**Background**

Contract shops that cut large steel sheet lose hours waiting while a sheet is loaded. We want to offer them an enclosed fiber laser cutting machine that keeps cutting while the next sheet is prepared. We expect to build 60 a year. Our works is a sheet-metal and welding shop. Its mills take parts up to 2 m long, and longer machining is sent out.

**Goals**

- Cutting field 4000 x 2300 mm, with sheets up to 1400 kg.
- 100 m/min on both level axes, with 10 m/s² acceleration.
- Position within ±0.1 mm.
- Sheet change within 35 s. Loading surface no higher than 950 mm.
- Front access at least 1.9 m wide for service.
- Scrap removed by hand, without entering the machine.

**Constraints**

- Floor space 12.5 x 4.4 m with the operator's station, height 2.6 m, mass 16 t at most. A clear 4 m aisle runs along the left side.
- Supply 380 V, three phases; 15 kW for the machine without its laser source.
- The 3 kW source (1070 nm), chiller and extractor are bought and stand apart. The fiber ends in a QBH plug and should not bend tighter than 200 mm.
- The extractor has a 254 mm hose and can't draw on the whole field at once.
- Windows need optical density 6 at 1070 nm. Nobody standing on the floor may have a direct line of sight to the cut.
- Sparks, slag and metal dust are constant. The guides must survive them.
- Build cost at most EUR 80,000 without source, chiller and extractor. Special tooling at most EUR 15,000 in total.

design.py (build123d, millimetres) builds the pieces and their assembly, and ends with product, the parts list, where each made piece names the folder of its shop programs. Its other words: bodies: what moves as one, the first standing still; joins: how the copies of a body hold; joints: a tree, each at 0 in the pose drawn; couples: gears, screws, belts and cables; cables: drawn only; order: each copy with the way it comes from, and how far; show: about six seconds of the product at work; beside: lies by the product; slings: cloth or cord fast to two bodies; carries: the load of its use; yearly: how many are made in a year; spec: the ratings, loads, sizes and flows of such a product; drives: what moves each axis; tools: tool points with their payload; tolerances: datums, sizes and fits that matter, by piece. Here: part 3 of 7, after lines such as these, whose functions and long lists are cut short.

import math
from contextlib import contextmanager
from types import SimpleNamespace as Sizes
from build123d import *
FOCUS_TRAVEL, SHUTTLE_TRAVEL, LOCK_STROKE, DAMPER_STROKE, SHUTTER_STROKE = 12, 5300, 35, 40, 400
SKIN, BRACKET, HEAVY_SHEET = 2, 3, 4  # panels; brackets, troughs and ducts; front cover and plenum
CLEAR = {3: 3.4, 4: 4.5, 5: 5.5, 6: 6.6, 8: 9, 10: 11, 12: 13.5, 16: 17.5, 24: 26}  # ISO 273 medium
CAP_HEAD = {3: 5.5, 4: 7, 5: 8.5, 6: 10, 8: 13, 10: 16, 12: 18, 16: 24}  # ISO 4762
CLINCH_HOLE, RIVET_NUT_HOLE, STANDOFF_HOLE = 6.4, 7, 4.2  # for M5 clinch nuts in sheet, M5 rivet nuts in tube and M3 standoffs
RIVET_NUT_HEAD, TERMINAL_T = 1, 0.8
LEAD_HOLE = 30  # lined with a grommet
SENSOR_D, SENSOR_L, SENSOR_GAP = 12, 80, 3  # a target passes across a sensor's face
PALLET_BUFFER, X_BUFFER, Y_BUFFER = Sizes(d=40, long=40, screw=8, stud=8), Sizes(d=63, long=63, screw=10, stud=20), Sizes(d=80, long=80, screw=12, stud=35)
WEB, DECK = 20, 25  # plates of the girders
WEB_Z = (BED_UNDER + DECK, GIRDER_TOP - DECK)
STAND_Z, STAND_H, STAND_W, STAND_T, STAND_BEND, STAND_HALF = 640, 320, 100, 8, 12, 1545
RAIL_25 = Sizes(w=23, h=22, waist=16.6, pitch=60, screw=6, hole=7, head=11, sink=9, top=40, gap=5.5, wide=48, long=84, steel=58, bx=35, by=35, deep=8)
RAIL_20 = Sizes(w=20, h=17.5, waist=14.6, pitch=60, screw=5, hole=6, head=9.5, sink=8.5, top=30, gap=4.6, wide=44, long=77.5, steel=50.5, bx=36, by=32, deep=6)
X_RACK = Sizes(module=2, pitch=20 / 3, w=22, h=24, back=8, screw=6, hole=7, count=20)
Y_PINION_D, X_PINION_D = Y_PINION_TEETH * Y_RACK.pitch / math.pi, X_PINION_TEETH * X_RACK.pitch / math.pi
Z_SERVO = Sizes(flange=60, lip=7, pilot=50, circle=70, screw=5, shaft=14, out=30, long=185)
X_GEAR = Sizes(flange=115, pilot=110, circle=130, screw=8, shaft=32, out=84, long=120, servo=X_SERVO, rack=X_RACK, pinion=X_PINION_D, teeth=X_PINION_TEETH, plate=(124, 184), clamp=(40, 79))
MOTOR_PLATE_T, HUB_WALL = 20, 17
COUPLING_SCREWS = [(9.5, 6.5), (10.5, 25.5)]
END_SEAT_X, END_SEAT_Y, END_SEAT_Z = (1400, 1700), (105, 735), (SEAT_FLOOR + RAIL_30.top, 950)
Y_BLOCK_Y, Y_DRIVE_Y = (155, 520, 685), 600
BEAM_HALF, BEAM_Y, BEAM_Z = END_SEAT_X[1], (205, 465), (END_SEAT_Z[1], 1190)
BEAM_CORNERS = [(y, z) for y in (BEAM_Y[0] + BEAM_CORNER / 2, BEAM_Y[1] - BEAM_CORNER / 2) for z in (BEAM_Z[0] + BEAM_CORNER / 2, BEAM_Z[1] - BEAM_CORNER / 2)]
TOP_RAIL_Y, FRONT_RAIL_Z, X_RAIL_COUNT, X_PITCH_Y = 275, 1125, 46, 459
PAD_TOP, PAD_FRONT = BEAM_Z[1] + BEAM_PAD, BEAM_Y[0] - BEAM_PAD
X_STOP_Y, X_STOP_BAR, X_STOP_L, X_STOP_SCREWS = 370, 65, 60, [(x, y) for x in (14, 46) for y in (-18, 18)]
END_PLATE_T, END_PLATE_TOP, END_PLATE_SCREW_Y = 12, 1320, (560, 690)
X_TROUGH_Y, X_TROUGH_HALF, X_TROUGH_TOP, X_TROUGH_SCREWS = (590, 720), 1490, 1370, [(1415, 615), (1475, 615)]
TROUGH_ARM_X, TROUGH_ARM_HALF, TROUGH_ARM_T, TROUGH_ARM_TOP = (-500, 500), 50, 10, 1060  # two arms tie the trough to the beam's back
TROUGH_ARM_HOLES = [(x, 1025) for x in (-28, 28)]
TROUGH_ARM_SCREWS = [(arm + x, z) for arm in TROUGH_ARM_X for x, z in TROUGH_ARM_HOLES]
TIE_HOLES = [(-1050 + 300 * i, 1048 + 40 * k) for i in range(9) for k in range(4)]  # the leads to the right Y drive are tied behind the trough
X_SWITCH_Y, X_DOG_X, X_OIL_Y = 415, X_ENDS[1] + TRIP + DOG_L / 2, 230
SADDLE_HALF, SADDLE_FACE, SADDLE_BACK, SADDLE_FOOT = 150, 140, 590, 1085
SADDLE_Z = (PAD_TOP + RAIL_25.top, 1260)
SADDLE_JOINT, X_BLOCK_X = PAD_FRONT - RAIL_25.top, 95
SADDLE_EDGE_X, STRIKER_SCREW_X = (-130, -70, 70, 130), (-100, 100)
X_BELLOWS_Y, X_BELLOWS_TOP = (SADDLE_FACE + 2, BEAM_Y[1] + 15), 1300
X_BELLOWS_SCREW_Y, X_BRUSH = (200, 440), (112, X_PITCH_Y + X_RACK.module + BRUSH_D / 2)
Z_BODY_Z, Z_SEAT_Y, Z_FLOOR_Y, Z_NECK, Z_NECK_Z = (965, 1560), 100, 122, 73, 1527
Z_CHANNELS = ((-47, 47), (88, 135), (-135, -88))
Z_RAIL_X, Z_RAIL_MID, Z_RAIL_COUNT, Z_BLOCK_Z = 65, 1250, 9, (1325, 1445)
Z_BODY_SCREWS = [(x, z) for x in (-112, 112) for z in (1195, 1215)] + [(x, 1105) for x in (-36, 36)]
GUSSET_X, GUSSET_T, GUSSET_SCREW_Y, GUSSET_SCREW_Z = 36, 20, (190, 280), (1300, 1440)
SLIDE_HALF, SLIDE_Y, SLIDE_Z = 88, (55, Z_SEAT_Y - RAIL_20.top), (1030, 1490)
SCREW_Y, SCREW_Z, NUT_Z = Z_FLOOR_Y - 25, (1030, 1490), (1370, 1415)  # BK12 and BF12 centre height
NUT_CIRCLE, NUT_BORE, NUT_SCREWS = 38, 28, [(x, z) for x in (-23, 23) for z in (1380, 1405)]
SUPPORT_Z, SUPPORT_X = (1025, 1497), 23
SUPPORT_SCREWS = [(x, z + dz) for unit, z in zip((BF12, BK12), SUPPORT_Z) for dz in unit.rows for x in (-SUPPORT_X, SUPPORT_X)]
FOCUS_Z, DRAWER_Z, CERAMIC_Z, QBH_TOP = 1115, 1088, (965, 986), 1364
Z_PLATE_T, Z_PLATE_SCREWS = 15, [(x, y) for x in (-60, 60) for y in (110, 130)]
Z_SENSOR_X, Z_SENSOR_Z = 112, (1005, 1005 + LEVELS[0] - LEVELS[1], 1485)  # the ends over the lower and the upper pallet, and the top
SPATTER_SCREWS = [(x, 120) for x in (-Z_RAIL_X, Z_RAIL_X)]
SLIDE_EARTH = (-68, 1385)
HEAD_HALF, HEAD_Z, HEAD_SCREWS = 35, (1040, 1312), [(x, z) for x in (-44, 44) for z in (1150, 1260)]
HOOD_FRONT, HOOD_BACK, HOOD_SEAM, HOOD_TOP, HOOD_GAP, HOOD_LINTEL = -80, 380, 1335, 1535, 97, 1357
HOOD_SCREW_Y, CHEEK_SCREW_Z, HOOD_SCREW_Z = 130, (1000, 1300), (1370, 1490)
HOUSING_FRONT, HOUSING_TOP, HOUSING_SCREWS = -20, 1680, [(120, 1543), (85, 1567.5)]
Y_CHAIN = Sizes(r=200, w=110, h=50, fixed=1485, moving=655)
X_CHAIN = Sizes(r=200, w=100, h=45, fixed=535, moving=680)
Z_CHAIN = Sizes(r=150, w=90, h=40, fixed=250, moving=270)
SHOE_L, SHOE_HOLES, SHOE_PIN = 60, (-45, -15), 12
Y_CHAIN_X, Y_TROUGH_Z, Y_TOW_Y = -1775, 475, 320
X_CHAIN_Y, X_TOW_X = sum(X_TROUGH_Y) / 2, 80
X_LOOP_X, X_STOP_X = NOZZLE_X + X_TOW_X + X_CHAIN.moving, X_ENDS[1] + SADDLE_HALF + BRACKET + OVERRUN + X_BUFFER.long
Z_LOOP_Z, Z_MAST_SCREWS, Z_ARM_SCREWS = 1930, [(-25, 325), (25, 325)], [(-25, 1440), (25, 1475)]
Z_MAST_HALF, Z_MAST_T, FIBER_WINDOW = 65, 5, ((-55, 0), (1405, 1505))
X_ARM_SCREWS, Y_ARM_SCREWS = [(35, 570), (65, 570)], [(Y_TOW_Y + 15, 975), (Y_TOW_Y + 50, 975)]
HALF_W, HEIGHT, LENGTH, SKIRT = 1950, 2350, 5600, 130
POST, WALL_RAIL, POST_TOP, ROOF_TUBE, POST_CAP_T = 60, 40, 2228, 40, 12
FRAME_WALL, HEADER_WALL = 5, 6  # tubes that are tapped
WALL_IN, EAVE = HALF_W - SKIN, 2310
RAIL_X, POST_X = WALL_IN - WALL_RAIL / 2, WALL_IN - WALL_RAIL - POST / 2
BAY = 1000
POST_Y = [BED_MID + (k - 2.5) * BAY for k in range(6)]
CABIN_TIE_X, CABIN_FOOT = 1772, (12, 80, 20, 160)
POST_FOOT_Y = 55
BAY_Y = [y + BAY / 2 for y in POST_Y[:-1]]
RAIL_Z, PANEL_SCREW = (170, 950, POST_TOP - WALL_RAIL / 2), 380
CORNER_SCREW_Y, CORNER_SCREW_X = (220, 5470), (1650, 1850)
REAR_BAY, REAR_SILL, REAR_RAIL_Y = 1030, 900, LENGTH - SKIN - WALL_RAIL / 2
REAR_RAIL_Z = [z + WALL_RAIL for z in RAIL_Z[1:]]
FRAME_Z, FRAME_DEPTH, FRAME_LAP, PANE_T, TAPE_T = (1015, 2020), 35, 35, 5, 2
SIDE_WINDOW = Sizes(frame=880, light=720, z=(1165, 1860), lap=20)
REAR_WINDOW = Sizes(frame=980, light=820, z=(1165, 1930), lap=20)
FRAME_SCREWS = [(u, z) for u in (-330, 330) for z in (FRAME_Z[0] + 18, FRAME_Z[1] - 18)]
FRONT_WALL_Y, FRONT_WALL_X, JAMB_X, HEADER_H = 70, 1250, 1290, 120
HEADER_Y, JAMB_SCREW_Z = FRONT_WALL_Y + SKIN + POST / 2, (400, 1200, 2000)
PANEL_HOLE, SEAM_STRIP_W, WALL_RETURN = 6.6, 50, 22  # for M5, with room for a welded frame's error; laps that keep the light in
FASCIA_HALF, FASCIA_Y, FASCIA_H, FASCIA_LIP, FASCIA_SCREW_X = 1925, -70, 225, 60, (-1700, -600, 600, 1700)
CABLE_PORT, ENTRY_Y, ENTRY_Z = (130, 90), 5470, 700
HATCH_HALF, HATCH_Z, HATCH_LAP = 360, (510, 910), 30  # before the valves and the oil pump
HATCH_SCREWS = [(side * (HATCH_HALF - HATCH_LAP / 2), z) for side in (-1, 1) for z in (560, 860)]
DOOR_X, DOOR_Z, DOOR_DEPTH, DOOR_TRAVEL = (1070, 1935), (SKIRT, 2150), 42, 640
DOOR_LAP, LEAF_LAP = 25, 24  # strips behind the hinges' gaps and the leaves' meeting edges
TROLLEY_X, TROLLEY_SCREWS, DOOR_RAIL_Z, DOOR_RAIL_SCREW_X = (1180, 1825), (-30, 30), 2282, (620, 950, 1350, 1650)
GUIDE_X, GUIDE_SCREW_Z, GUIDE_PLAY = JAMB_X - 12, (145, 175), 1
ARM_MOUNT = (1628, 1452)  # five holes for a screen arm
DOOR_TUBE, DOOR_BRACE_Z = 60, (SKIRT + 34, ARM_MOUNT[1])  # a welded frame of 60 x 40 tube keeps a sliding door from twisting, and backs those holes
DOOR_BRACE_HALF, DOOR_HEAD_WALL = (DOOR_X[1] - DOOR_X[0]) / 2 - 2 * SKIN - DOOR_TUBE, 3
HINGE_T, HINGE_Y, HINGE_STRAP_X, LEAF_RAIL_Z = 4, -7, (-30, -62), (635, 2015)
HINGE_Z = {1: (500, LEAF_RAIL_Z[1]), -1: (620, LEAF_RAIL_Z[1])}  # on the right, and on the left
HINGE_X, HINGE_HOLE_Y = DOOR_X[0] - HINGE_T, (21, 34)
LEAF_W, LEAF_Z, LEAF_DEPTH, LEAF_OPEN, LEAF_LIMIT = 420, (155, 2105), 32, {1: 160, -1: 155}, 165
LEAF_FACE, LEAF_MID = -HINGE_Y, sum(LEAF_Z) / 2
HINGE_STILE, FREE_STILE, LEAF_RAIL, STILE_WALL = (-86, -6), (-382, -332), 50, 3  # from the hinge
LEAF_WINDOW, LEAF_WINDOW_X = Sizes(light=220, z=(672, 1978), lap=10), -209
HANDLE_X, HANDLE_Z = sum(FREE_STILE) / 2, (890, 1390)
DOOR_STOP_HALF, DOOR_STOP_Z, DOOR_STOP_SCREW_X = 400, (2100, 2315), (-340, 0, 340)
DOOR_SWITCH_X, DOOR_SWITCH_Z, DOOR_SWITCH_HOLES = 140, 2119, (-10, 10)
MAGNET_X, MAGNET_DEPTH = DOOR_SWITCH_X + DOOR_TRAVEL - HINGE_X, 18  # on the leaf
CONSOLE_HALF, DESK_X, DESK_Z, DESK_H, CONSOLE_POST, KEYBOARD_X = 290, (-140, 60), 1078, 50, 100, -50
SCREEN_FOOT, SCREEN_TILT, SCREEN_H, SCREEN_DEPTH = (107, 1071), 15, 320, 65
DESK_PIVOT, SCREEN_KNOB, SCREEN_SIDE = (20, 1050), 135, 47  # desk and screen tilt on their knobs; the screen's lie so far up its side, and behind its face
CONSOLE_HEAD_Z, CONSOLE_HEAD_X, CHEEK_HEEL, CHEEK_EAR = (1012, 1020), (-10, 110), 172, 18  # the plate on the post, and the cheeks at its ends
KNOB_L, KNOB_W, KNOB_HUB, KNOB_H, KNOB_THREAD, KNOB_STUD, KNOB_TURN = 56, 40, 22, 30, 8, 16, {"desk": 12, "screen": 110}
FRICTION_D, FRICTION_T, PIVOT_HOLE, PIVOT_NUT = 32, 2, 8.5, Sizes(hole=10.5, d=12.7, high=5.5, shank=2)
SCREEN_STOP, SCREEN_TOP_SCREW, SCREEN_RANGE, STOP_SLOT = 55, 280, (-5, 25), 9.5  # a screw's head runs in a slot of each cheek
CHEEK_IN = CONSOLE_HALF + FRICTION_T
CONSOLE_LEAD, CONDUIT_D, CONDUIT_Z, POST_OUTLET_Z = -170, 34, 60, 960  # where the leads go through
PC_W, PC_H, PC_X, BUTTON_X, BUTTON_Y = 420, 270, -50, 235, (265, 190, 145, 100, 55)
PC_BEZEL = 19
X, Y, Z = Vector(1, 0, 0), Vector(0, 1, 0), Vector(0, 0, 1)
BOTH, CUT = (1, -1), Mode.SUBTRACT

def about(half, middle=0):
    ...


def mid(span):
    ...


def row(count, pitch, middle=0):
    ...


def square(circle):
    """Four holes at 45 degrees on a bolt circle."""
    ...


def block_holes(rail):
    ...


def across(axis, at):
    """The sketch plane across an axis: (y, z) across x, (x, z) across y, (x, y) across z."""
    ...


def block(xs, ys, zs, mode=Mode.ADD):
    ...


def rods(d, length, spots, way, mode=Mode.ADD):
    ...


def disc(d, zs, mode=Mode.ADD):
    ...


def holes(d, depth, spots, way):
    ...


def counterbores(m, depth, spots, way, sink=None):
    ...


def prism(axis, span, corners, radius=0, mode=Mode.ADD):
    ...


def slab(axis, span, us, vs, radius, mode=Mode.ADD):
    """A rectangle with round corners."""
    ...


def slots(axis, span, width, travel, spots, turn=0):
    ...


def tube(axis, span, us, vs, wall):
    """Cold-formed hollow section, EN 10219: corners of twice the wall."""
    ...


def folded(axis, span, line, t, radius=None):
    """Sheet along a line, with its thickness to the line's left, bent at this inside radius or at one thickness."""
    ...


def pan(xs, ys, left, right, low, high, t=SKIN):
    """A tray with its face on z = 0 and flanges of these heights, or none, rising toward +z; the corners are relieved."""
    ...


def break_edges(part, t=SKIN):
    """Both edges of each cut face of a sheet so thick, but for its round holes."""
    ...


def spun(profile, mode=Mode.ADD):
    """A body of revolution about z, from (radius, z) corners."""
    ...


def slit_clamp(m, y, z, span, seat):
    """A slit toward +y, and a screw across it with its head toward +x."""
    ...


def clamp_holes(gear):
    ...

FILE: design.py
def make_beam_end_plate():
    face, (front, back), low = about(END_PLATE_T / 2), (SADDLE_FACE - 5, END_SEAT_Y[1]), END_SEAT_Z[0]
    with BuildPart() as plate:
        prism(X, face, [(front, low), (back, low), (back, low + 130), (back - 200, END_PLATE_TOP), (front, END_PLATE_TOP)], 10)
        holes(CLEAR[8], END_PLATE_T, [(face[0], y, z) for y, z in BEAM_CORNERS + [(y, mid(END_SEAT_Z)) for y in END_PLATE_SCREW_Y]], X)
        holes(8, END_PLATE_T, [(face[0], Y_DRIVE_Y, END_SEAT_Z[1] + MOTOR_PLATE_T / 2)], X)  # jack screw
        holes(6, END_PLATE_T, [(face[0], y, z) for y, z in Y_ARM_SCREWS], X)
    return plate.part


def make_x_stop():
    """Its face lies on x = 0, with the buffer toward -x."""
    with BuildPart() as stop:
        block((0, X_STOP_L), about(X_STOP_BAR / 2), (0, X_STOP_BAR))
        counterbores(8, X_STOP_BAR, [(x, y, X_STOP_BAR) for x, y in X_STOP_SCREWS], -Z)
        holes(X_BUFFER.screw, X_STOP_L, [(0, 0, X_STOP_BAR / 2)], X)
    return stop.part


def make_x_trough():
    (front, back), floor = X_TROUGH_Y, END_SEAT_Z[1]
    with BuildPart() as trough:
        folded(X, about(X_TROUGH_HALF), [(front, floor + 60), (front, floor), (back, floor), (back, X_TROUGH_TOP)], BRACKET)
        for span in ((-X_TROUGH_HALF, -1100), (1400, X_TROUGH_HALF)):  # the cables come in here
            block(span, (back - BRACKET, back), (floor + 30, X_TROUGH_TOP), CUT)
        holes(CLEAR[6], BRACKET, [(side * x, y, floor) for x, y in X_TROUGH_SCREWS for side in BOTH], Z)
        holes(CLEAR[5], BRACKET, [(X_LOOP_X - X_CHAIN.fixed + x, X_CHAIN_Y, floor) for x in SHOE_HOLES], Z)
        holes(20, BRACKET, [(x, back, z) for x, z in TROUGH_ARM_SCREWS], -Y)  # for the driver
        holes(8, BRACKET, [(x, back, z) for x, z in TIE_HOLES], -Y)  # the cable ties aren't drawn
    return trough.part


def make_x_trough_arm():
    """It is welded under the trough, and keeps it from rocking as the bridge starts and stops."""
    face, under = BEAM_Y[1], END_SEAT_Z[1] - TROUGH_ARM_T
    with BuildPart() as arm:
        folded(X, about(TROUGH_ARM_HALF), [(face, TROUGH_ARM_TOP), (face, under), (X_TROUGH_Y[1], under)], TROUGH_ARM_T, STAND_BEND)
        holes(CLEAR[10], TROUGH_ARM_T, [(x, face, z) for x, z in TROUGH_ARM_HOLES], Y)  # for M8, with room for the weldment's error
    return arm.part


def make_y_tow_arm():
    root, shelf = -BEAM_HALF - END_PLATE_T, Y_TROUGH_Z + BRACKET + 2 * Y_CHAIN.r
    with BuildPart() as arm:
        folded(Y, (Y_TOW_Y, Y_TOW_Y + SHOE_L + 5), [(Y_CHAIN_X - 58, shelf - BRACKET), (root, shelf - BRACKET), (root, 995)], BRACKET)
        holes(CLEAR[6], BRACKET, [(root, y, z) for y, z in Y_ARM_SCREWS], -X)
        holes(CLEAR[5], BRACKET, [(Y_CHAIN_X, Y_TOW_Y - x, shelf) for x in SHOE_HOLES], -Z)
    return arm.part

# ---- Saddle and Z unit


def make_saddle_top():
    (low, top), drive = SADDLE_Z, X_PITCH_Y + X_PINION_D / 2
    with BuildPart() as plate:
        block(about(SADDLE_HALF), (SADDLE_JOINT, SADDLE_BACK), SADDLE_Z)
        holes(X_GEAR.pilot + 6, top - low, [(0, drive, low)], Z)
        counterbores(6, top - low, [(side * X_BLOCK_X + u, TOP_RAIL_Y + v, top) for side in BOTH for u, v in block_holes(RAIL_25)], -Z)
        counterbores(6, top - low, [(x, X_STOP_Y, top) for x in STRIKER_SCREW_X], -Z)
        counterbores(8, top - low, [(side * GUSSET_X, y, low) for side in BOTH for y in GUSSET_SCREW_Y], Z)
        holes(8, top - low, [(y, drive + x, low) for x, y in clamp_holes(X_GEAR)], Z)
        holes(6, 14, [(x, y, top) for x, y in Z_MAST_SCREWS + X_ARM_SCREWS], -Z)
        holes(SENSOR_D, top - low, [(0, X_SWITCH_Y, top)], -Z)
        holes(CLEAR[8], top - low, [(0, X_OIL_Y, top)], -Z)
        holes(6, top - low, [(*X_BRUSH, top)], -Z)
        holes(8, 22, [(x, SADDLE_JOINT, mid(SADDLE_Z)) for x in SADDLE_EDGE_X], Y)
        for side in BOTH:
            holes(5, 12, [(side * SADDLE_HALF, y, mid(SADDLE_Z)) for y in X_BELLOWS_SCREW_Y], -side * X)
    return plate.part


def make_saddle_front():
    t = SADDLE_JOINT - SADDLE_FACE
    with BuildPart() as plate:
        block(about(SADDLE_HALF), (SADDLE_FACE, SADDLE_JOINT), (SADDLE_FOOT, SADDLE_Z[1]))
        counterbores(6, t, [(side * X_BLOCK_X + u, SADDLE_FACE, FRONT_RAIL_Z + v) for side in BOTH for u, v in block_holes(RAIL_25)], Y)
        counterbores(8, t, [(x, SADDLE_FACE, mid(SADDLE_Z)) for x in SADDLE_EDGE_X], Y)
        holes(8, t, [(x, SADDLE_FACE, z) for x, z in Z_BODY_SCREWS], Y)
    return plate.part


def make_saddle_striker():
    """It meets the buffers at both ends of X."""
    with BuildPart() as striker:
        block(about(SADDLE_HALF), about(25, X_STOP_Y), (SADDLE_Z[0] - 30, SADDLE_Z[0]))
        holes(6, 16, [(x, X_STOP_Y, SADDLE_Z[0]) for x in STRIKER_SCREW_X], -Z)
    return striker.part


def make_x_bellows_plate():
    (front, back), top, under = X_BELLOWS_Y, X_BELLOWS_TOP + 2, PAD_TOP + X_RACK.h + 3
    with BuildPart() as plate:
        prism(X, about(BRACKET / 2), [(front, SADDLE_FOOT), (SADDLE_JOINT, SADDLE_FOOT), (SADDLE_JOINT, under), (back, under), (back, top), (front, top)])
        holes(CLEAR[5], BRACKET, [(-BRACKET / 2, y, mid(SADDLE_Z)) for y in X_BELLOWS_SCREW_Y], X)
    return plate.part


def make_gusset():
    foot, top, toe = SADDLE_Z[1], GUSSET_SCREW_Z[1] + 25, GUSSET_SCREW_Y[1] + 22
    with BuildPart() as gusset:
        prism(X, about(GUSSET_T / 2), [(SADDLE_FACE, foot), (toe, foot), (toe, foot + 35), (SADDLE_FACE + 35, top), (SADDLE_FACE, top)])
        holes(8, 18, [(0, y, foot) for y in GUSSET_SCREW_Y], Z)
        holes(8, 20, [(0, SADDLE_FACE, z) for z in GUSSET_SCREW_Z], Y)
    return gusset.part


def make_z_body():
    """Two raised rail seats and two outer ribs, with the ball screw in the middle channel."""
    (low, top), floor = Z_BODY_Z, SADDLE_FACE - Z_FLOOR_Y
    with BuildPart() as body:
        with BuildSketch(across(Y, SADDLE_FACE)) as outline:
            with BuildLine():
                Polyline((0, low), (SADDLE_HALF, low), (SADDLE_HALF, Z_NECK_Z - 3), (Z_NECK, Z_NECK_Z - 3), (Z_NECK, top), (0, top))
                mirror(about=Plane.YZ)
            make_face()
            fillet([v for v in outline.vertices() if abs(abs(v.X) - Z_NECK) < 0.01 and v.Y < top - 1], 9)
        extrude(amount=SADDLE_FACE - Z_SEAT_Y)
        for channel in Z_CHANNELS:
            block(channel, (Z_SEAT_Y, Z_FLOOR_Y), Z_BODY_Z, CUT)
        holes(5, 14, [(side * Z_RAIL_X, Z_SEAT_Y, z) for side in BOTH for z in row(Z_RAIL_COUNT, RAIL_20.pitch, Z_RAIL_MID)], Y)
        counterbores(8, floor, [(x, Z_FLOOR_Y, z) for x, z in Z_BODY_SCREWS + [(side * GUSSET_X, z) for side in BOTH for z in GUSSET_SCREW_Z]], Y)
        holes(6, floor, [(x, Z_FLOOR_Y, z) for x, z in SUPPORT_SCREWS], Y)
        holes(4, floor, [(Z_SENSOR_X, Z_FLOOR_Y, z + dz) for z in Z_SENSOR_Z for dz in (-10, 10)], Y)
        holes(10, floor, [(Z_SENSOR_X, Z_FLOOR_Y, Z_SENSOR_Z[-1] - 60)], Y)  # for the switches' cable
        holes(6, 14, [(x, y, top) for x, y in Z_PLATE_SCREWS], -Z)
        holes(5, 12, [(x, y, low) for x, y in SPATTER_SCREWS], Z)
        for side in BOTH:
            holes(5, 9, [(side * SADDLE_HALF, HOOD_SCREW_Y, z) for z in CHEEK_SCREW_Z + HOOD_SCREW_Z], -side * X)
            holes(5, 8, [(side * Z_NECK, *HOUSING_SCREWS[0])], -side * X)
    return body.part


def make_spatter_plate():
    """It shuts the room behind the slide from below, and keeps the cut's sparks off the ball screw and the rails."""
    span = (Z_BODY_Z[0] - BRACKET, Z_BODY_Z[0])
    with BuildPart() as plate:
        slab(Z, span, about(SADDLE_HALF), (SLIDE_Y[0], SADDLE_FACE), 3)
        block(about(SLIDE_HALF + 8), (SLIDE_Y[0], SLIDE_Y[1] + 1.5), span, CUT)
        holes(CLEAR[5], BRACKET, [(x, y, span[0]) for x, y in SPATTER_SCREWS], Z)
    return plate.part


def make_z_motor_plate():
    span = (Z_BODY_Z[1], Z_BODY_Z[1] + Z_PLATE_T)
    with BuildPart() as plate:
        block(about(Z_NECK), (SLIDE_Y[0] + 5, SADDLE_FACE), span)
        holes(Z_SERVO.pilot, Z_PLATE_T, [(0, SCREW_Y, span[0])], Z)  # H7, for the motor's pilot
        holes(5, Z_PLATE_T, [(x, SCREW_Y + y, span[0]) for x, y in square(Z_SERVO.circle)], Z)
        counterbores(6, Z_PLATE_T, [(x, y, span[1]) for x, y in Z_PLATE_SCREWS], -Z)
        for side in BOTH:
            holes(5, 10, [(side * Z_NECK, *HOUSING_SCREWS[1])], -side * X)
    return plate.part


def make_z_slide():
    front, t = SLIDE_Y[0], SLIDE_Y[1] - SLIDE_Y[0]
    with BuildPart() as slide:
        slab(Y, SLIDE_Y, about(SLIDE_HALF), SLIDE_Z, 6)
        counterbores(5, t, [(side * Z_RAIL_X + v, front, z + u) for side in BOTH for z in Z_BLOCK_Z for u, v in block_holes(RAIL_20)], Y, sink=8)
        counterbores(6, t, [(x, front, z) for x, z in NUT_SCREWS], Y)
        holes(6, t, [(x, front, z) for x, z in HEAD_SCREWS + Z_ARM_SCREWS + [SLIDE_EARTH]], Y)
    return slide.part


def make_nut_housing():
    with BuildPart() as housing:
        block(about(32), (SLIDE_Y[1], Z_FLOOR_Y - 2), NUT_Z)
        holes(NUT_BORE, NUT_Z[1] - NUT_Z[0], [(0, SCREW_Y, NUT_Z[0])], Z)  # H7, for the ball nut
        holes(5, 13, [(x, SCREW_Y + y, NUT_Z[1]) for x, y in square(NUT_CIRCLE)], -Z)
        holes(6, 14, [(x, SLIDE_Y[1], z) for x, z in NUT_SCREWS], Y)
    return housing.part


def make_ball_screw():
    low, top = SCREW_Z
    with BuildPart() as screw:
        spun([(0, low - 11), (5, low - 11), (5, low), (8, low), (8, top), (6, top), (6, top + 36), (5, top + 36), (5, top + 51), (0, top + 51)])
    return screw.part


def make_ball_nut():
    flange = (NUT_Z[1], NUT_Z[1] + 10)
    with BuildPart() as nut:
        disc(48, flange)
        block(about(24), about(20), flange, Mode.INTERSECT)
        disc(NUT_BORE - 0.02, (flange[0] - 47, flange[0]))
        disc(16.2, (flange[0] - 47, flange[1]), CUT)
        holes(CLEAR[5], 10, [(x, y, flange[0]) for x, y in square(NUT_CIRCLE)], Z)
    return nut.part


def make_screw_support(unit):
    """BK12 or BF12 housing with its outer rings: z from its screws, y from the ball screw."""
    span = about(unit.long / 2)
    with BuildPart() as support:
        block(about(30), (-8, Z_FLOOR_Y - SCREW_Y), span)
        block(about(17.5), (-18, 0), span)
        disc(unit.bearing - 6, span, CUT)
        disc(unit.bearing, (unit.rings[0] - 0.05, unit.rings[1] + 0.05), CUT)
        holes(CLEAR[6], 40, [(side * SUPPORT_X, -8, z) for side in BOTH for z in unit.rows], Y)
    return support.part


def make_support_rings(unit):
    """The inner rings and balls of a support."""
    with BuildPart() as rings:
        disc(unit.bearing - 0.1, unit.rings)
        disc(unit.bore, unit.rings, CUT)
    return rings.part


def make_z_coupling():
    with BuildPart() as coupling:
        spun([(5, 0), (15, 0), (15, 13), (13, 13), (13, 19), (15, 19), (15, 32), (Z_SERVO.shaft / 2, 32), (Z_SERVO.shaft / 2, 16), (5, 16)])
        for y, z in COUPLING_SCREWS:
            slit_clamp(4, y, z, about(6.5, z), 4)
    return coupling.part


def make_z_sensor():
    """A flat inductive switch that looks at the blocks' flanks."""
    with BuildPart() as sensor:
        block((-22, 8), (-38, 0), about(16))
        holes(CLEAR[4], 38, [(0, 0, z) for z in (-10, 10)], -Y)
    return sensor.part


def make_z_tow_arm():
    face, top = SLIDE_Y[0] - BRACKET, Z_LOOP_Z - Z_CHAIN.moving
    with BuildPart() as arm:
        slab(Y, (face, SLIDE_Y[0]), about(Z_CHAIN.w / 2 - 8), (Z_ARM_SCREWS[0][1] - 15, top), 5)
        holes(CLEAR[6], BRACKET, [(x, face, z) for x, z in Z_ARM_SCREWS], Y)
        holes(CLEAR[5], BRACKET, [(0, face, top + z) for z in SHOE_HOLES], Y)
    return arm.part


def make_z_mast():
    back, top = SLIDE_Y[0] + 2 * Z_CHAIN.r - BRACKET + Z_MAST_T, Z_LOOP_Z - Z_CHAIN.fixed
    with BuildPart() as mast:
        folded(X, about(Z_MAST_HALF), [(back - 45, SADDLE_Z[1]), (back, SADDLE_Z[1]), (back, top)], Z_MAST_T)
        slab(Y, (back - Z_MAST_T, back), *FIBER_WINDOW, 15, CUT)
        holes(CLEAR[6], Z_MAST_T, [(x, y, SADDLE_Z[1]) for x, y in Z_MAST_SCREWS], Z)
        holes(CLEAR[5], Z_MAST_T, [(0, back, top + z) for z in SHOE_HOLES], -Y)
    return mast.part


def make_x_tow_arm():
    shelf = END_SEAT_Z[1] + 2 * X_CHAIN.r
    with BuildPart() as arm:
        folded(X, (X_TOW_X - SHOE_L, X_TOW_X), [(SADDLE_BACK - 32, SADDLE_Z[1]), (SADDLE_BACK + 2, SADDLE_Z[1]), (SADDLE_BACK + 2, shelf), (X_CHAIN_Y + X_CHAIN.w / 2, shelf)], BRACKET)
        holes(CLEAR[6], BRACKET, [(x, y, SADDLE_Z[1]) for x, y in X_ARM_SCREWS], Z)
        holes(CLEAR[5], BRACKET, [(X_TOW_X + x, X_CHAIN_Y, shelf) for x in SHOE_HOLES], Z)
    return arm.part


def make_hood_cheek():
    out = SADDLE_HALF + SKIN
    with BuildPart() as cheek:
        folded(Z, (Z_BODY_Z[0], HOOD_SEAM), [(HOOD_GAP, HOOD_FRONT), (out, HOOD_FRONT), (out, SADDLE_FACE)], SKIN)
        holes(CLEAR[5], SKIN, [(out, HOOD_SCREW_Y, z) for z in CHEEK_SCREW_Z], -X)
    return cheek.part


def make_hood():
    """Upside down: z from its lid."""
    out, drop = SADDLE_HALF + SKIN, HOOD_TOP - HOOD_SEAM - 1
    with BuildPart() as hood:
        pan(about(out), (HOOD_FRONT, HOOD_BACK), drop, drop, drop, 0)
        block(about(HOOD_GAP), (HOOD_FRONT, HOOD_FRONT + SKIN), (HOOD_TOP - HOOD_LINTEL, drop), CUT)
        block(about(Z_NECK + SKIN + 8), (HOUSING_FRONT - 1, HOOD_BACK), (0, SKIN), CUT)
        for side in BOTH:
            holes(CLEAR[5], SKIN, [(side * out, HOOD_SCREW_Y, HOOD_TOP - z) for z in HOOD_SCREW_Z], -side * X)
    return hood.part


def make_upper_housing():
    out = Z_NECK + SKIN
    with BuildPart() as housing:
        folded(Z, (HOOD_TOP - 1, HOUSING_TOP), [(-Z_NECK, HOUSING_FRONT), (out, HOUSING_FRONT), (out, HOOD_BACK)], SKIN)
        holes(CLEAR[5], SKIN, [(out, y, z) for y, z in HOUSING_SCREWS], -X)
    return housing.part


def make_housing_side():
    with BuildPart() as side:
        block((-Z_NECK - SKIN, -Z_NECK), (HOUSING_FRONT, HOOD_BACK), (HOOD_TOP - 1, HOUSING_TOP))  # welded on
        holes(CLEAR[5], SKIN, [(-Z_NECK, y, z) for y, z in HOUSING_SCREWS], -X)
    return side.part


# ---- Cutting head, bought: the beam runs along z


def make_cutting_head():
    (low, top), back, front = HEAD_Z, SLIDE_Y[0], -38
    with BuildPart() as head:
        slab(Z, HEAD_Z, about(HEAD_HALF), (front, back), 4)
        for z in (1075, 1135, 1160, 1185):  # seams between sensor, window, centring and focus modules
            block(about(HEAD_HALF), (front, front + 1), about(0.5, z), CUT)
        for x, z in HEAD_SCREWS:
            block(about(12, x), (back - 10, back), about(13, z))
        block((HEAD_HALF, HEAD_HALF + 22), about(18), (1068, 1104))  # the height sensor's amplifier
        spun([(0, CERAMIC_Z[1]), (22, CERAMIC_Z[1]), (31, 1000), (36, 1000), (36, 1016), (26, 1016), (26, low), (0, low)])
        spun([(0, top), (17, top), (17, top + 12), (23, top + 12), (23, top + 45), (15, QBH_TOP), (0, QBH_TOP)])  # QBH socket
        rods(12, 18, [(x, y, top) for x, y in ((-26, -26), (26, -26), (-26, 36), (26, 36))], Z)  # water, gas and control sockets
        rods(14, 5, [(x, front, 1147) for x in (-18, 18)], -Y)  # centring screws
        rods(22, 3, [(0, front, 1122)], -Y)  # the focus scale's window
        holes(10, 4, [(0, front, 1062)], Y)  # status lamp
        rods(10, 16, [(-34, 0, 1008)], -X)  # nozzle cooling air
        spun([(0, CERAMIC_Z[1]), (7, CERAMIC_Z[1]), (14, DRAWER_Z), (14, 1256), (8, top), (8, QBH_TOP), (0, QBH_TOP)], CUT)  # the beam's way
        disc(40.1, (FOCUS_Z, FOCUS_Z + 40 + 2 * FOCUS_TRAVEL), CUT)
        block(about(22), (front, 22), (DRAWER_Z, DRAWER_Z + 16), CUT)
        holes(CLEAR[6], 10, [(x, back, z) for x, z in HEAD_SCREWS], -Y)
    return head.part


def make_focus_carriage():
    with BuildPart() as carriage:
        spun([(0, 17), (14, 17), (14, 0), (20, 0), (20, 40), (14, 40), (14, 23), (0, 25)])
    return carriage.part


def make_window_drawer():
    with BuildPart() as drawer:
        block(about(21.75), (-38, 21.75), (0, 15.75))
        block(about(30), (-43, -38), (-4, 20))
        rods(10, 7, [(x, -43, 8) for x in (-22, 22)], -Y)
        disc(24, (0, 10), CUT)
        disc(28, (10, 16), CUT)
    return drawer.part


def make_nozzle():
    with BuildPart() as nozzle:
        spun([(0.75, 0), (2.5, 0), (11, 10), (14, 10), (14, 15), (5, 15)])
    return nozzle.part


def make_fiber_plug():
    with BuildPart() as plug:
        spun([(0, -30), (8, -30), (8, 0), (13, 0), (13, 70), (8, 95), (0, 95)])
    return plug.part


# ---- Cabin. Wall pieces lie with their outer face on z = 0 and their height along y.


def make_post():
    with BuildPart() as post:
        tube(Z, (SKIRT, POST_TOP - POST_CAP_T), about(POST / 2), about(POST / 2), 3)
    return post.part


def make_jamb():
    with BuildPart() as jamb:
        tube(Z, (SKIRT, POST_TOP), about(POST / 2), about(POST / 2), FRAME_WALL)
        holes(5, FRAME_WALL, [(0, -POST / 2, z) for z in JAMB_SCREW_Z] + [(x, -POST / 2, z) for x in about(JAMB_X - GUIDE_X) for z in GUIDE_SCREW_Z], Y)
    return jamb.part


def make_front_sill():
    """Along x from the jamb; it turns about z to the other side."""
    half = WALL_RAIL / 2
    with BuildPart() as sill:
        tube(X, (JAMB_X + POST / 2, WALL_IN - SKIN), about(half), about(half), FRAME_WALL)
        holes(5, FRAME_WALL, [(RAIL_X, 0, -half)], Z)
    return sill.part


def make_post_cap():
    with BuildPart() as cap:
        slab(Z, (0, POST_CAP_T), about(POST / 2), about(POST / 2), 6)
        disc(12, (0, POST_CAP_T), CUT)
    return cap.part


def make_post_base():
    """Its foot stands on the origin, beside the post."""
    with BuildPart() as base:
        slab(Z, (0, POST_CAP_T), about(POST / 2), (-POST_FOOT_Y - POST / 2, 25), 6)
        disc(CLEAR[12], (0, POST_CAP_T), CUT)
    return base.part


def make_cabin_tie():
    face = POST_X - POST / 2
    with BuildPart() as tie:
        folded(Y, about(25), [(CABIN_TIE_X - 14, WEB_Z[0]), (face, WEB_Z[0]), (face, SKIRT + 70)], 2 * BRACKET)
        slots(Z, (WEB_Z[0], WEB_Z[0] + 2 * BRACKET), CLEAR[12], 10, [(CABIN_TIE_X, 0)], turn=90)  # two weldments meet here
    return tie.part


def make_wall_rail():
    half = WALL_RAIL / 2
    with BuildPart() as rail:
        tube(Y, (FRONT_WALL_Y + 3 * SKIN, LENGTH - 3 * SKIN), about(half), about(half), FRAME_WALL)
        holes(5, FRAME_WALL, [(half, y, 0) for y in [y + side * PANEL_SCREW for y in BAY_Y for side in BOTH] + list(CORNER_SCREW_Y)], -X)
        holes(CLEAR[5], FRAME_WALL, [(0, y, half) for y in (HEADER_Y, REAR_RAIL_Y)], -Z)
        holes(11, FRAME_WALL, [(0, y, -half) for y in (HEADER_Y, REAR_RAIL_Y)], Z)  # for the screws' heads
    return rail.part


def make_rear_rail():
    half = WALL_RAIL / 2
    spots = [x + side * PANEL_SCREW for x in row(3, REAR_BAY) for side in BOTH] + [side * x for x in CORNER_SCREW_X for side in BOTH]
    with BuildPart() as rail:
        tube(X, about(WALL_IN - SKIN), about(half), about(half), FRAME_WALL)
        holes(5, FRAME_WALL, [(x, half, 0) for x in spots], -Y)
        holes(5, FRAME_WALL, [(side * RAIL_X, 0, -half) for side in BOTH], Z)
    return rail.part


def make_mullion():
    with BuildPart() as mullion:
        tube(Z, (REAR_RAIL_Z[0] + WALL_RAIL / 2, REAR_RAIL_Z[1] - WALL_RAIL / 2), about(WALL_RAIL / 2), about(WALL_RAIL / 2), 3)
    return mullion.part


def make_roof_beam():
    with BuildPart() as beam:
        tube(X, about(POST_X + POST / 2), about(ROOF_TUBE / 2), (0, ROOF_TUBE), 3)
        holes(CLEAR[12], 3, [(side * POST_X, 0, 0) for side in BOTH], Z)
        holes(22, 3, [(side * POST_X, 0, ROOF_TUBE) for side in BOTH], -Z)
    return beam.part


def make_header():
    with BuildPart() as header:
        tube(X, about(WALL_IN), about(POST / 2), (POST_TOP, POST_TOP + HEADER_H), HEADER_WALL)
        holes(5, HEADER_WALL, [(side * RAIL_X, 0, POST_TOP) for side in BOTH], Z)
        holes(6, HEADER_WALL, [(x, -POST / 2, DOOR_RAIL_Z) for x in [side * x for x in DOOR_RAIL_SCREW_X for side in BOTH] + list(DOOR_STOP_SCREW_X)], Y)
        holes(5, HEADER_WALL, [(x, 0, POST_TOP + HEADER_H) for x in FASCIA_SCREW_X], -Z)
    return header.part


def window_opening(window):
    slab(Z, (0, SKIN), about(window.frame / 2 - FRAME_LAP), (FRAME_Z[0] + FRAME_LAP, FRAME_Z[1] - FRAME_LAP), 8, CUT)
    holes(CLEAR[5], SKIN, [(u, z, 0) for u, z in FRAME_SCREWS], Z)


def make_side_panel(hatch=False):
    with BuildPart() as panel:
        pan(about(BAY / 2 - 1), (SKIRT, EAVE), 0, 0, 30, 150)
        window_opening(SIDE_WINDOW)
        holes(PANEL_HOLE, SKIN, [(side * PANEL_SCREW, z, 0) for z in RAIL_Z for side in BOTH], Z)
        if hatch:
            slab(Z, (0, SKIN), about(HATCH_HALF - HATCH_LAP), (HATCH_Z[0] + HATCH_LAP, HATCH_Z[1] - HATCH_LAP), 15, CUT)
            holes(CLINCH_HOLE, SKIN, [(u, z, 0) for u, z in HATCH_SCREWS], Z)
        break_edges(panel)
    return panel.part


def make_seam_strip():
    """It is welded along a side panel's edge, and laps the next one from outside."""
    with BuildPart() as strip:
        block(about(SEAM_STRIP_W / 2), (SKIRT, EAVE), (-SKIN, 0))
        break_edges(strip)
    return strip.part


def make_hatch():
    with BuildPart() as hatch:
        slab(Z, (-SKIN, 0), about(HATCH_HALF), HATCH_Z, 10)
        holes(CLEAR[5], SKIN, [(u, z, 0) for u, z in HATCH_SCREWS], -Z)
        break_edges(hatch)
    return hatch.part


def make_rear_panel():
    with BuildPart() as panel:
        pan(about(REAR_BAY / 2 - 1), (REAR_SILL, EAVE), 0, 0, 30, 150)
        window_opening(REAR_WINDOW)
        holes(PANEL_HOLE, SKIN, [(side * PANEL_SCREW, z, 0) for z in REAR_RAIL_Z for side in BOTH], Z)
        break_edges(panel)
    return panel.part


def make_window_frame(window):
    with BuildPart() as frame:
        pan(about(window.frame / 2), FRAME_Z, *[FRAME_DEPTH] * 4)
        slab(Z, (0, SKIN), about(window.light / 2), window.z, 8, CUT)
        holes(CLINCH_HOLE, SKIN, [(u, z, 0) for u, z in FRAME_SCREWS], Z)
        break_edges(frame)
    return frame.part


def pane_outline(window, t):
    slab(Z, (0, t), about(window.light / 2 + window.lap), (window.z[0] - window.lap, window.z[1] + window.lap), 8)


def make_pane(window):
    with BuildPart() as pane:
        pane_outline(window, PANE_T)
    return pane.part


def make_glazing_tape(window):
    with BuildPart() as tape:
        pane_outline(window, TAPE_T)
        slab(Z, (0, TAPE_T), about(window.light / 2), window.z, 8, CUT)
    return tape.part


def make_front_corner():
    with BuildPart() as panel:
        folded(Z, (SKIRT, EAVE), [(FRONT_WALL_X, FRONT_WALL_Y - WALL_RETURN), (FRONT_WALL_X, FRONT_WALL_Y), (HALF_W, FRONT_WALL_Y), (HALF_W, POST_Y[0] - 1)], SKIN)
        block((FRONT_WALL_X - SKIN, HALF_W), (FRONT_WALL_Y - WALL_RETURN, FRONT_WALL_Y + 4 * SKIN), (POST_TOP - SKIN, EAVE), CUT)  # clears the door rail
        holes(PANEL_HOLE, SKIN, [(JAMB_X, FRONT_WALL_Y, z) for z in JAMB_SCREW_Z] + [(GUIDE_X, FRONT_WALL_Y, z) for z in GUIDE_SCREW_Z], Y)
        holes(PANEL_HOLE, SKIN, [(HALF_W, CORNER_SCREW_Y[0], z) for z in RAIL_Z], -X)
        break_edges(panel)
    return panel.part


def make_rear_corner(side):
    line = [(side * HALF_W, POST_Y[-1] + 1), (side * HALF_W, LENGTH), (side * (1.5 * REAR_BAY + 1), LENGTH)]
    with BuildPart() as panel:
        folded(Z, (SKIRT, EAVE), line[::side], SKIN)
        holes(PANEL_HOLE, SKIN, [(side * HALF_W, CORNER_SCREW_Y[1], z) for z in RAIL_Z], -side * X)
        holes(PANEL_HOLE, SKIN, [(side * x, LENGTH, z) for x in CORNER_SCREW_X for z in REAR_RAIL_Z], -Y)
        if side < 0:  # ways for the cables, and for fiber and hoses
            cable_port((LENGTH - SKIN, LENGTH))
            slab(X, (-HALF_W, -WALL_IN), about(25, ENTRY_Y), about(100, ENTRY_Z), 8, CUT)
            holes(CLINCH_HOLE, SKIN, [(-HALF_W, ENTRY_Y, ENTRY_Z + z) for z in about(115)], X)
        break_edges(panel)
    return panel.part


def cable_port(span, grow=0, mode=CUT):
    slab(Y, span, about(CABLE_PORT[0] / 2 + grow, Y_CHAIN_X), about(CABLE_PORT[1] / 2 + grow, Y_TROUGH_Z + 30), 15 + grow, mode)


def make_port_grommet():
    near, far = about(SKIN, LENGTH)
    with BuildPart() as grommet:
        for span, grow in (((near - 2, near), 1), ((near, far), 0), ((far, far + 2), 4)):
            cable_port(span, grow, Mode.ADD)
        cable_port((near - 2, far + 2), -2.5)
    return grommet.part


def make_port_seal():
    """A foam cushion that closes round the cables, and keeps the cabin's dust out of the cabinet."""
    span = about(12, LENGTH)
    with BuildPart() as seal:
        cable_port(span, -2.4, Mode.ADD)
        for (x, z), d in port_ways().items():
            holes(d, span[1] - span[0], [(x, span[0], z)], Y)
    return seal.part


def make_service_entry():
    """A split frame with grommets for fiber, water, gases and air."""
    with BuildPart() as entry:
        slab(Z, (0, 16), about(36), about(126), 10)
        holes(14, 16, [(0, y, 0) for y in row(6, 30)], Z)
        holes(CLEAR[5], 16, [(0, y, 0) for y in about(115)], Z)
    return entry.part


def make_fascia():
    top = HEADER_Y + POST / 2 - FASCIA_Y  # one fold, with lip and ends welded on
    with BuildPart() as fascia:
        folded(X, about(FASCIA_HALF), [(HEIGHT - FASCIA_H, 0), (HEIGHT, 0), (HEIGHT, top)], SKIN)
        slots(Y, (HEIGHT - SKIN, HEIGHT), CLEAR[5], 6, [(x, HEADER_Y - FASCIA_Y) for x in FASCIA_SCREW_X])
        break_edges(fascia)
    return fascia.part


def make_fascia_lip():
    low = HEIGHT - FASCIA_H
    with BuildPart() as lip:
        block(about(FASCIA_HALF), (low, low + SKIN), (SKIN, FASCIA_LIP))
        break_edges(lip)
    return lip.part


def make_fascia_end():
    with BuildPart() as end:
        block(about(SKIN / 2), (HEIGHT - FASCIA_H + SKIN, HEIGHT - 2 * SKIN), (SKIN, FASCIA_LIP))
    return end.part


def make_door_stop():
    """It hangs from the header, and the leaves shut against its switches; y from the header's face."""
    with BuildPart() as stop:
        slab(Y, (-BRACKET, 0), about(DOOR_STOP_HALF), DOOR_STOP_Z, 8)
        holes(CLEAR[6], BRACKET, [(x, 0, DOOR_RAIL_Z) for x in DOOR_STOP_SCREW_X], -Y)
        holes(CLEAR[4], BRACKET, [(side * DOOR_SWITCH_X + x, 0, DOOR_SWITCH_Z) for side in BOTH for x in DOOR_SWITCH_HOLES], -Y)
        break_edges(stop, BRACKET)
    return stop.part


def make_door_switch():
    """Its face, at z = 36, holds the shut leaf's magnet."""
    with BuildPart() as switch:
        block(about(20), about(12), (0, 36))
        holes(4, 10, [(x, 0, 0) for x in DOOR_SWITCH_HOLES], Z)
    return switch.part


def make_door_magnet():
    with BuildPart() as magnet:
        block(about(20), about(15), (0, 16))
        holes(4, 11, [(x, 0, 0) for x in DOOR_SWITCH_HOLES], Z)
    return magnet.part


# ---- Doors


def make_sliding_door(side):
    """As a wall piece, x runs to the left."""
    edge, xs = -side * DOOR_X[0], sorted(-side * x for x in DOOR_X)
    with BuildPart() as door:
        pan(xs, DOOR_Z, *[DOOR_DEPTH] * 4)
        break_edges(door)
        holes(CLEAR[5], SKIN, [(edge, z, y + HINGE_Y) for z in HINGE_Z[side] for y in HINGE_HOLE_Y], -side * X)
        holes(CLEAR[6], SKIN, [(-side * (x + dx), DOOR_Z[1], DOOR_DEPTH / 2) for x in TROLLEY_X for dx in TROLLEY_SCREWS], -Y)
        if side > 0:
            holes(14, SKIN, [(-ARM_MOUNT[0], ARM_MOUNT[1], 0)], Z)
            holes(CLEAR[6], SKIN, [(x - ARM_MOUNT[0], z + ARM_MOUNT[1], 0) for x, z in square(54)], Z)
    return door.part


def make_door_stile():
    with BuildPart() as stile:
        tube(Z, (DOOR_Z[0] + 2 * SKIN, DOOR_Z[1] - 2 * SKIN), about(DOOR_TUBE / 2), (SKIN, DOOR_DEPTH), SKIN)
        holes(11, DOOR_TUBE, [(-DOOR_TUBE / 2, y + HINGE_Y, z) for z in sorted({*HINGE_Z[1], *HINGE_Z[-1]}) for y in HINGE_HOLE_Y], X)  # the screws of either door's hinges, and their key, pass here
    return stile.part


def make_door_brace():
    with BuildPart() as brace:
        tube(X, about(DOOR_BRACE_HALF), (SKIN, DOOR_DEPTH), about(DOOR_TUBE / 2), SKIN)
    return brace.part


def make_door_head():
    """The frame's top tube: it lies under the skin's flange, and the door hangs by it from its trolleys."""
    top, spots = DOOR_Z[1] - SKIN, [x + dx - mid(DOOR_X) for x in TROLLEY_X for dx in TROLLEY_SCREWS]
    with BuildPart() as head:
        tube(X, about(DOOR_BRACE_HALF), (SKIN, DOOR_DEPTH), (top - DOOR_TUBE, top), DOOR_HEAD_WALL)
        holes(CLEAR[6], DOOR_HEAD_WALL, [(x, DOOR_DEPTH / 2, top) for x in spots], -Z)
        holes(12, DOOR_HEAD_WALL, [(x, DOOR_DEPTH / 2, top - DOOR_TUBE) for x in spots], Z)  # for the screws' heads
    return head.part


def make_door_lap():
    with BuildPart() as lap:
        block(about(DOOR_LAP), (DOOR_DEPTH, DOOR_DEPTH + SKIN), (DOOR_Z[0] + 10, DOOR_Z[1] - 2 * SKIN))
        break_edges(lap)
    return lap.part


def make_leaf_lap():
    """Inside the left leaf's free edge; the right leaf shuts in front of it."""
    edge, back = HINGE_T + LEAF_W - SKIN, LEAF_FACE + LEAF_DEPTH + 3
    with BuildPart() as lap:
        folded(Z, (LEAF_Z[0] + 2 * SKIN + 1, LEAF_Z[1] - 2 * SKIN - 1), [(edge, back - LEAF_LAP), (edge, back), (edge + LEAF_LAP, back)], SKIN)
        break_edges(lap)
    return lap.part


def make_door_rail():
    """A C rail with end stops, open toward -y; z from its middle."""
    back, (first, last) = FRONT_WALL_Y + SKIN, (TROLLEY_X[0] - DOOR_TRAVEL - 50, TROLLEY_X[1] + 50)
    with BuildPart() as rail:
        block((first - 20, last + 20), (back - 24, back), about(23))
        block((first, last), (back - 21, back - 3), about(20), CUT)
        block((first, last), (back - 24, back - 21), about(12), CUT)
        holes(CLEAR[6], 3, [(x, back, 0) for x in DOOR_RAIL_SCREW_X], -Y)
    return rail.part


def make_door_trolley():
    back, low = FRONT_WALL_Y + SKIN, DOOR_Z[1] - DOOR_RAIL_Z
    with BuildPart() as trolley:
        block(about(50), (back - 20.9, back - 8), about(19.9))
        block(about(30), (back - 27, back - 20), about(10))
        prism(X, about(45), [(back - 26, 15), (back - 31, 15), (back - 31, low + 5), (8, low + 5), (8, low), (back - 26, low)])
        holes(6, 5, [(x, DOOR_DEPTH / 2, low) for x in TROLLEY_SCREWS], Z)
    return trolley.part


def make_door_guide():
    wall = FRONT_WALL_Y
    with BuildPart() as guide:
        prism(X, about(10), [(wall, 188), (wall - 8, 188), (wall - 8, SKIRT - 2), (DOOR_DEPTH + 8, SKIRT - 2), (DOOR_DEPTH + 8, SKIRT + 6), (DOOR_DEPTH + GUIDE_PLAY, SKIRT + 6), (DOOR_DEPTH + GUIDE_PLAY, SKIRT - 2),
                             (-GUIDE_PLAY, SKIRT - 2), (-GUIDE_PLAY, SKIRT + 12), (-8, SKIRT + 12), (-8, SKIRT - 12), (wall - 1, SKIRT - 12), (wall - 1, SKIRT), (wall, SKIRT)])
        holes(CLEAR[5], 8, [(0, wall, z) for z in GUIDE_SCREW_Z], -Y)
    return guide.part

def make_hinge_half():
    """The fixed half, with the pin and the lugs that stop the leaf."""
    a = math.radians(LEAF_LIMIT)
    lug = [(-u * math.cos(a) - LEAF_FACE * math.sin(a), LEAF_FACE * math.cos(a) - u * math.sin(a)) for u in (35, 15)]
    with BuildPart() as half:
        block((0, HINGE_T), (0, LEAF_FACE + LEAF_DEPTH), about(15))
        disc(12.4, about(8), CUT)
        for span in ((8, 15), (-15, -8)):
            disc(12, span)
            prism(Z, span, [(3, LEAF_FACE - 0.1), (lug[0][0], LEAF_FACE - 0.1), *lug, (3, 0)])
        disc(6, about(15))
        holes(5, HINGE_T, [(0, y, 0) for y in HINGE_HOLE_Y], X)
    return half.part


def make_hinge_strap():
    back = LEAF_FACE + LEAF_DEPTH + RIVET_NUT_HEAD
    with BuildPart() as strap:
        prism(Z, about(15), [(0, 0), (0, back + HINGE_T), (-76, back + HINGE_T), (-76, back), (-HINGE_T, back), (-HINGE_T, 0)])
        disc(12.4, about(15), CUT)
        disc(12.6, about(7.9))
        disc(6.1, about(15), CUT)
        holes(CLEAR[5], HINGE_T, [(x, back, 0) for x in HINGE_STRAP_X], Y)
    return strap.part


def make_leaf_skin(side):
    """As a wall piece, x runs from the hinge."""
    with BuildPart() as skin:
        pan(sorted((side * HINGE_T, side * (HINGE_T + LEAF_W))), LEAF_Z, *[LEAF_DEPTH] * 4)
        slab(Z, (0, SKIN), about(LEAF_WINDOW.light / 2, -side * LEAF_WINDOW_X), LEAF_WINDOW.z, 8, CUT)
        holes(CLEAR[6], SKIN, [(-side * HANDLE_X, z, 0) for z in HANDLE_Z], Z)
        holes(CLEAR[4], SKIN, [(x - side * MAGNET_X, LEAF_Z[1], MAGNET_DEPTH) for x in DOOR_SWITCH_HOLES], -Y)
        break_edges(skin)
    return skin.part


def make_stile(hinges=()):
    (a, b), front, back = HINGE_STILE if hinges else FREE_STILE, LEAF_FACE + SKIN, LEAF_FACE + LEAF_DEPTH
    with BuildPart() as stile:
        tube(Z, (LEAF_Z[0] + 2 * SKIN, LEAF_Z[1] - 2 * SKIN), about((b - a) / 2), (front, back), STILE_WALL)
        if hinges:
            holes(RIVET_NUT_HOLE, STILE_WALL, [(x - mid((a, b)), back, z) for x in HINGE_STRAP_X for z in hinges], -Y)
        else:
            holes(CLEAR[6], STILE_WALL, [(0, front, z) for z in HANDLE_Z], Y)
            holes(12, STILE_WALL, [(0, back, z) for z in HANDLE_Z], -Y)  # for the screws' heads
    return stile.part


def make_leaf_rail():
    with BuildPart() as rail:
        tube(X, about((HINGE_STILE[0] - FREE_STILE[1]) / 2), (LEAF_FACE + SKIN, LEAF_FACE + LEAF_DEPTH), about(LEAF_RAIL / 2), 2)
    return rail.part


def make_door_handle():
    with BuildPart() as handle:
        rods(18, 45, [(0, 0, z) for z in HANDLE_Z], -Y)
        rods(25, HANDLE_Z[1] - HANDLE_Z[0] + 40, [(0, -45, HANDLE_Z[0] - 20)], Z)
        holes(6, 16, [(0, 0, z) for z in HANDLE_Z], -Y)
    return handle.part


# ---- Console


def make_console_base():
    with BuildPart() as base:
        slab(Z, (0, WEB), (-75, 135), about(130), 20)
        holes(16, WEB, [(x, y, 0) for x in (-45, 105) for y in about(100)], Z)  # for the site's M12 anchors, which it needs to stand
        break_edges(base, WEB)
    return base.part


def make_console_post():
    with BuildPart() as post:
        tube(Z, (WEB, CONSOLE_HEAD_Z[0]), about(CONSOLE_POST / 2), about(CONSOLE_POST / 2), 4)
        holes(CONDUIT_D + 2, 4, [(-CONSOLE_POST / 2, 0, CONDUIT_Z)], X)
        holes(LEAD_HOLE, 4, [(CONSOLE_POST / 2, 0, POST_OUTLET_Z)], -X)
    return post.part


def make_console_head():
    """It caps the post, and reaches out to both cheeks."""
    (front, back), nose = CONSOLE_HEAD_X, CONSOLE_POST / 2 + 8
    with BuildPart() as head:
        prism(Z, CONSOLE_HEAD_Z, [(back, -CHEEK_IN), (back, CHEEK_IN), (front, CHEEK_IN), (front, CHEEK_IN - 40), (-nose, nose), (-nose, -nose), (front, 40 - CHEEK_IN), (front, -CHEEK_IN)])
        break_edges(head, CONSOLE_HEAD_Z[1] - CONSOLE_HEAD_Z[0])
    return head.part


def make_console_desk():
    """Upside down: z from its top."""
    with BuildPart() as desk:
        pan(DESK_X, about(CONSOLE_HALF), *[DESK_H] * 4)
        break_edges(desk)
        for side in BOTH:
            holes(PIVOT_NUT.hole, SKIN, [(DESK_PIVOT[0], side * CONSOLE_HALF, DESK_Z - DESK_PIVOT[1])], -side * Y)
    return desk.part


def desk_range():
    """It tips forward until its sides meet the front edge of the plate on the post, and back until its rear rim meets that plate."""
    (x, z), rim = DESK_PIVOT, DESK_PIVOT[1] - DESK_Z + DESK_H
    ahead, behind, over = x - CONSOLE_HEAD_X[0], DESK_X[1] - x, z - CONSOLE_HEAD_Z[1]
    down = math.asin(rim / math.hypot(ahead, over)) - math.atan2(over, ahead)
    up = math.asin(over / math.hypot(behind, rim)) - math.atan2(rim, behind)
    return [round(math.degrees(angle), 2) for angle in (down, up)]


def on_screen(up, depth):
    """(x, z) of a point on the screen case's side."""
    a = math.radians(SCREEN_TILT)
    return SCREEN_FOOT[0] + up * math.sin(a) + depth * math.cos(a), SCREEN_FOOT[1] + up * math.cos(a) - depth * math.sin(a)


def make_console_cheek():
    """A triangle with an ear round each pivot."""
    pivots, reach = [DESK_PIVOT, on_screen(SCREEN_KNOB, SCREEN_SIDE)], SCREEN_KNOB - SCREEN_STOP
    play = math.degrees((STOP_SLOT - CAP_HEAD[5]) / 2 / reach)
    with BuildPart() as cheek:
        with BuildSketch(Plane.XZ):
            with BuildLine(mode=Mode.PRIVATE):
                ears = [CenterArc(pivot, CHEEK_EAR, 0, 360) for pivot in pivots]
                swing = CenterArc(pivots[1], reach, -90 - SCREEN_TILT - SCREEN_RANGE[1] + play, SCREEN_RANGE[1] - SCREEN_RANGE[0] - 2 * play)
            with BuildLine():
                foot = Line((CONSOLE_HEAD_X[0], CONSOLE_HEAD_Z[0]), (CHEEK_HEEL, CONSOLE_HEAD_Z[0]))
                front, rear = PointArcTangentLine(foot @ 0, ears[0], Side.LEFT), PointArcTangentLine(foot @ 1, ears[1], Side.RIGHT)
                up = Z.cross(Vector(pivots[1]) - Vector(pivots[0])).normalized() * CHEEK_EAR
                slope = Line(*[Vector(pivot) + up for pivot in pivots])
                for end, edge in enumerate((front, rear)):
                    TangentArc(edge @ 1, slope @ end, tangent=edge % 1)
            make_face()
            SlotArc(swing.edge(), STOP_SLOT, mode=CUT)
            with Locations(*pivots):
                Circle(PIVOT_HOLE / 2, mode=CUT)
        extrude(amount=BRACKET / 2, both=True)
    return cheek.part


def screen_side_spots(x):
    return [(x, y, SCREEN_SIDE) for y in (SCREEN_STOP, SCREEN_TOP_SCREW)]


def screen_side_holes(d, half):
    for side in BOTH:
        holes(d, SKIN, screen_side_spots(side * half), -side * X)


def make_screen_case():
    """As a wall piece, x runs to the operator's left."""
    with BuildPart() as case:
        pan(about(CONSOLE_HALF), (0, SCREEN_H), *[SCREEN_DEPTH] * 4)
        slab(Z, (0, SKIN), about(PC_W / 2 - 18, -PC_X), about(PC_H / 2 - 18, SCREEN_H / 2), 4, CUT)
        holes(CLINCH_HOLE, SKIN, [(x - PC_X, y + SCREEN_H / 2, 0) for x, y in pc_holes()], Z)
        holes(22.3, SKIN, [(-BUTTON_X, y, 0) for y in BUTTON_Y], Z)
        holes(LEAD_HOLE, SKIN, [(CONSOLE_LEAD, 0, 30)], Y)
        screen_side_holes(CLEAR[5], CONSOLE_HALF)
        for side in BOTH:
            holes(PIVOT_NUT.hole, SKIN, [(side * CONSOLE_HALF, SCREEN_KNOB, SCREEN_SIDE)], -side * X)
        break_edges(case)
    return case.part


def make_screen_back():
    half, depth = CONSOLE_HALF - SKIN, 30
    with BuildPart() as back:
        folded(Y, (2 * SKIN, SCREEN_H - 2 * SKIN), [(half, SCREEN_DEPTH - depth), (half, SCREEN_DEPTH), (-half, SCREEN_DEPTH), (-half, SCREEN_DEPTH - depth)], SKIN)
        slots(Z, (SCREEN_DEPTH - SKIN, SCREEN_DEPTH), 5, 80, [(x, y) for x in (-120, 120) for y in row(6, 14, 240)])
        screen_side_holes(CLINCH_HOLE, half)
        slab(X, about(half), about(10, SCREEN_KNOB), (0, SCREEN_SIDE + 8), 4, CUT)  # it goes in past the pivots' nuts
        break_edges(back)
    return back.part


def pc_holes():
    return [(x, y) for x in about(PC_W / 2 - 8) for y in about(PC_H / 2 - 8)]


def make_panel_pc():
    with BuildPart() as pc:
        slab(Z, (0, 6), about(PC_W / 2), about(PC_H / 2), 6)
        slab(Z, (-48, 0), about(PC_W / 2 - PC_BEZEL), about(PC_H / 2 - PC_BEZEL), 5)
        block(about(PC_W / 2 - 20), about(PC_H / 2 - 20), (5, 6), CUT)
        holes(CLEAR[5], 6, [(x, y, 0) for x, y in pc_holes()], Z)
    return pc.part


def make_keyboard():
    with BuildPart() as keyboard:
        slab(Z, (0, 14), about(60), about(220), 8)
        with Locations((0, 0, 16)):
            with GridLocations(22, 70, 5, 6):
                Box(18, 66, 4)
    return keyboard.part


def make_button(head):
    """A 22 mm panel button; the larger head is a mushroom."""
    top = [(12, 11), (12, 20), (head / 2, 20), (head / 2, 32), (head / 2 - 7, 39), (0, 39)] if head > 30 else [(head / 2, 11), (head / 2, 13), (0, 13)]
    with BuildPart() as button:
        spun([(0, -45), (10, -45), (10, -13), (11, -13), (11, 0), (14.75, 0), (14.75, 11), *top])
    return button.part


def make_clamp_knob():
    with BuildPart() as knob:
        with BuildSketch(Plane.XY.offset(KNOB_H)):
            SlotOverall(KNOB_L, KNOB_W)
        extrude(amount=-16)
        fillet(knob.edges().filter_by(Plane.XY), 7)
        disc(KNOB_HUB, (0, KNOB_H - 8))
        disc(KNOB_THREAD, (-KNOB_STUD, 0))
    return knob.part
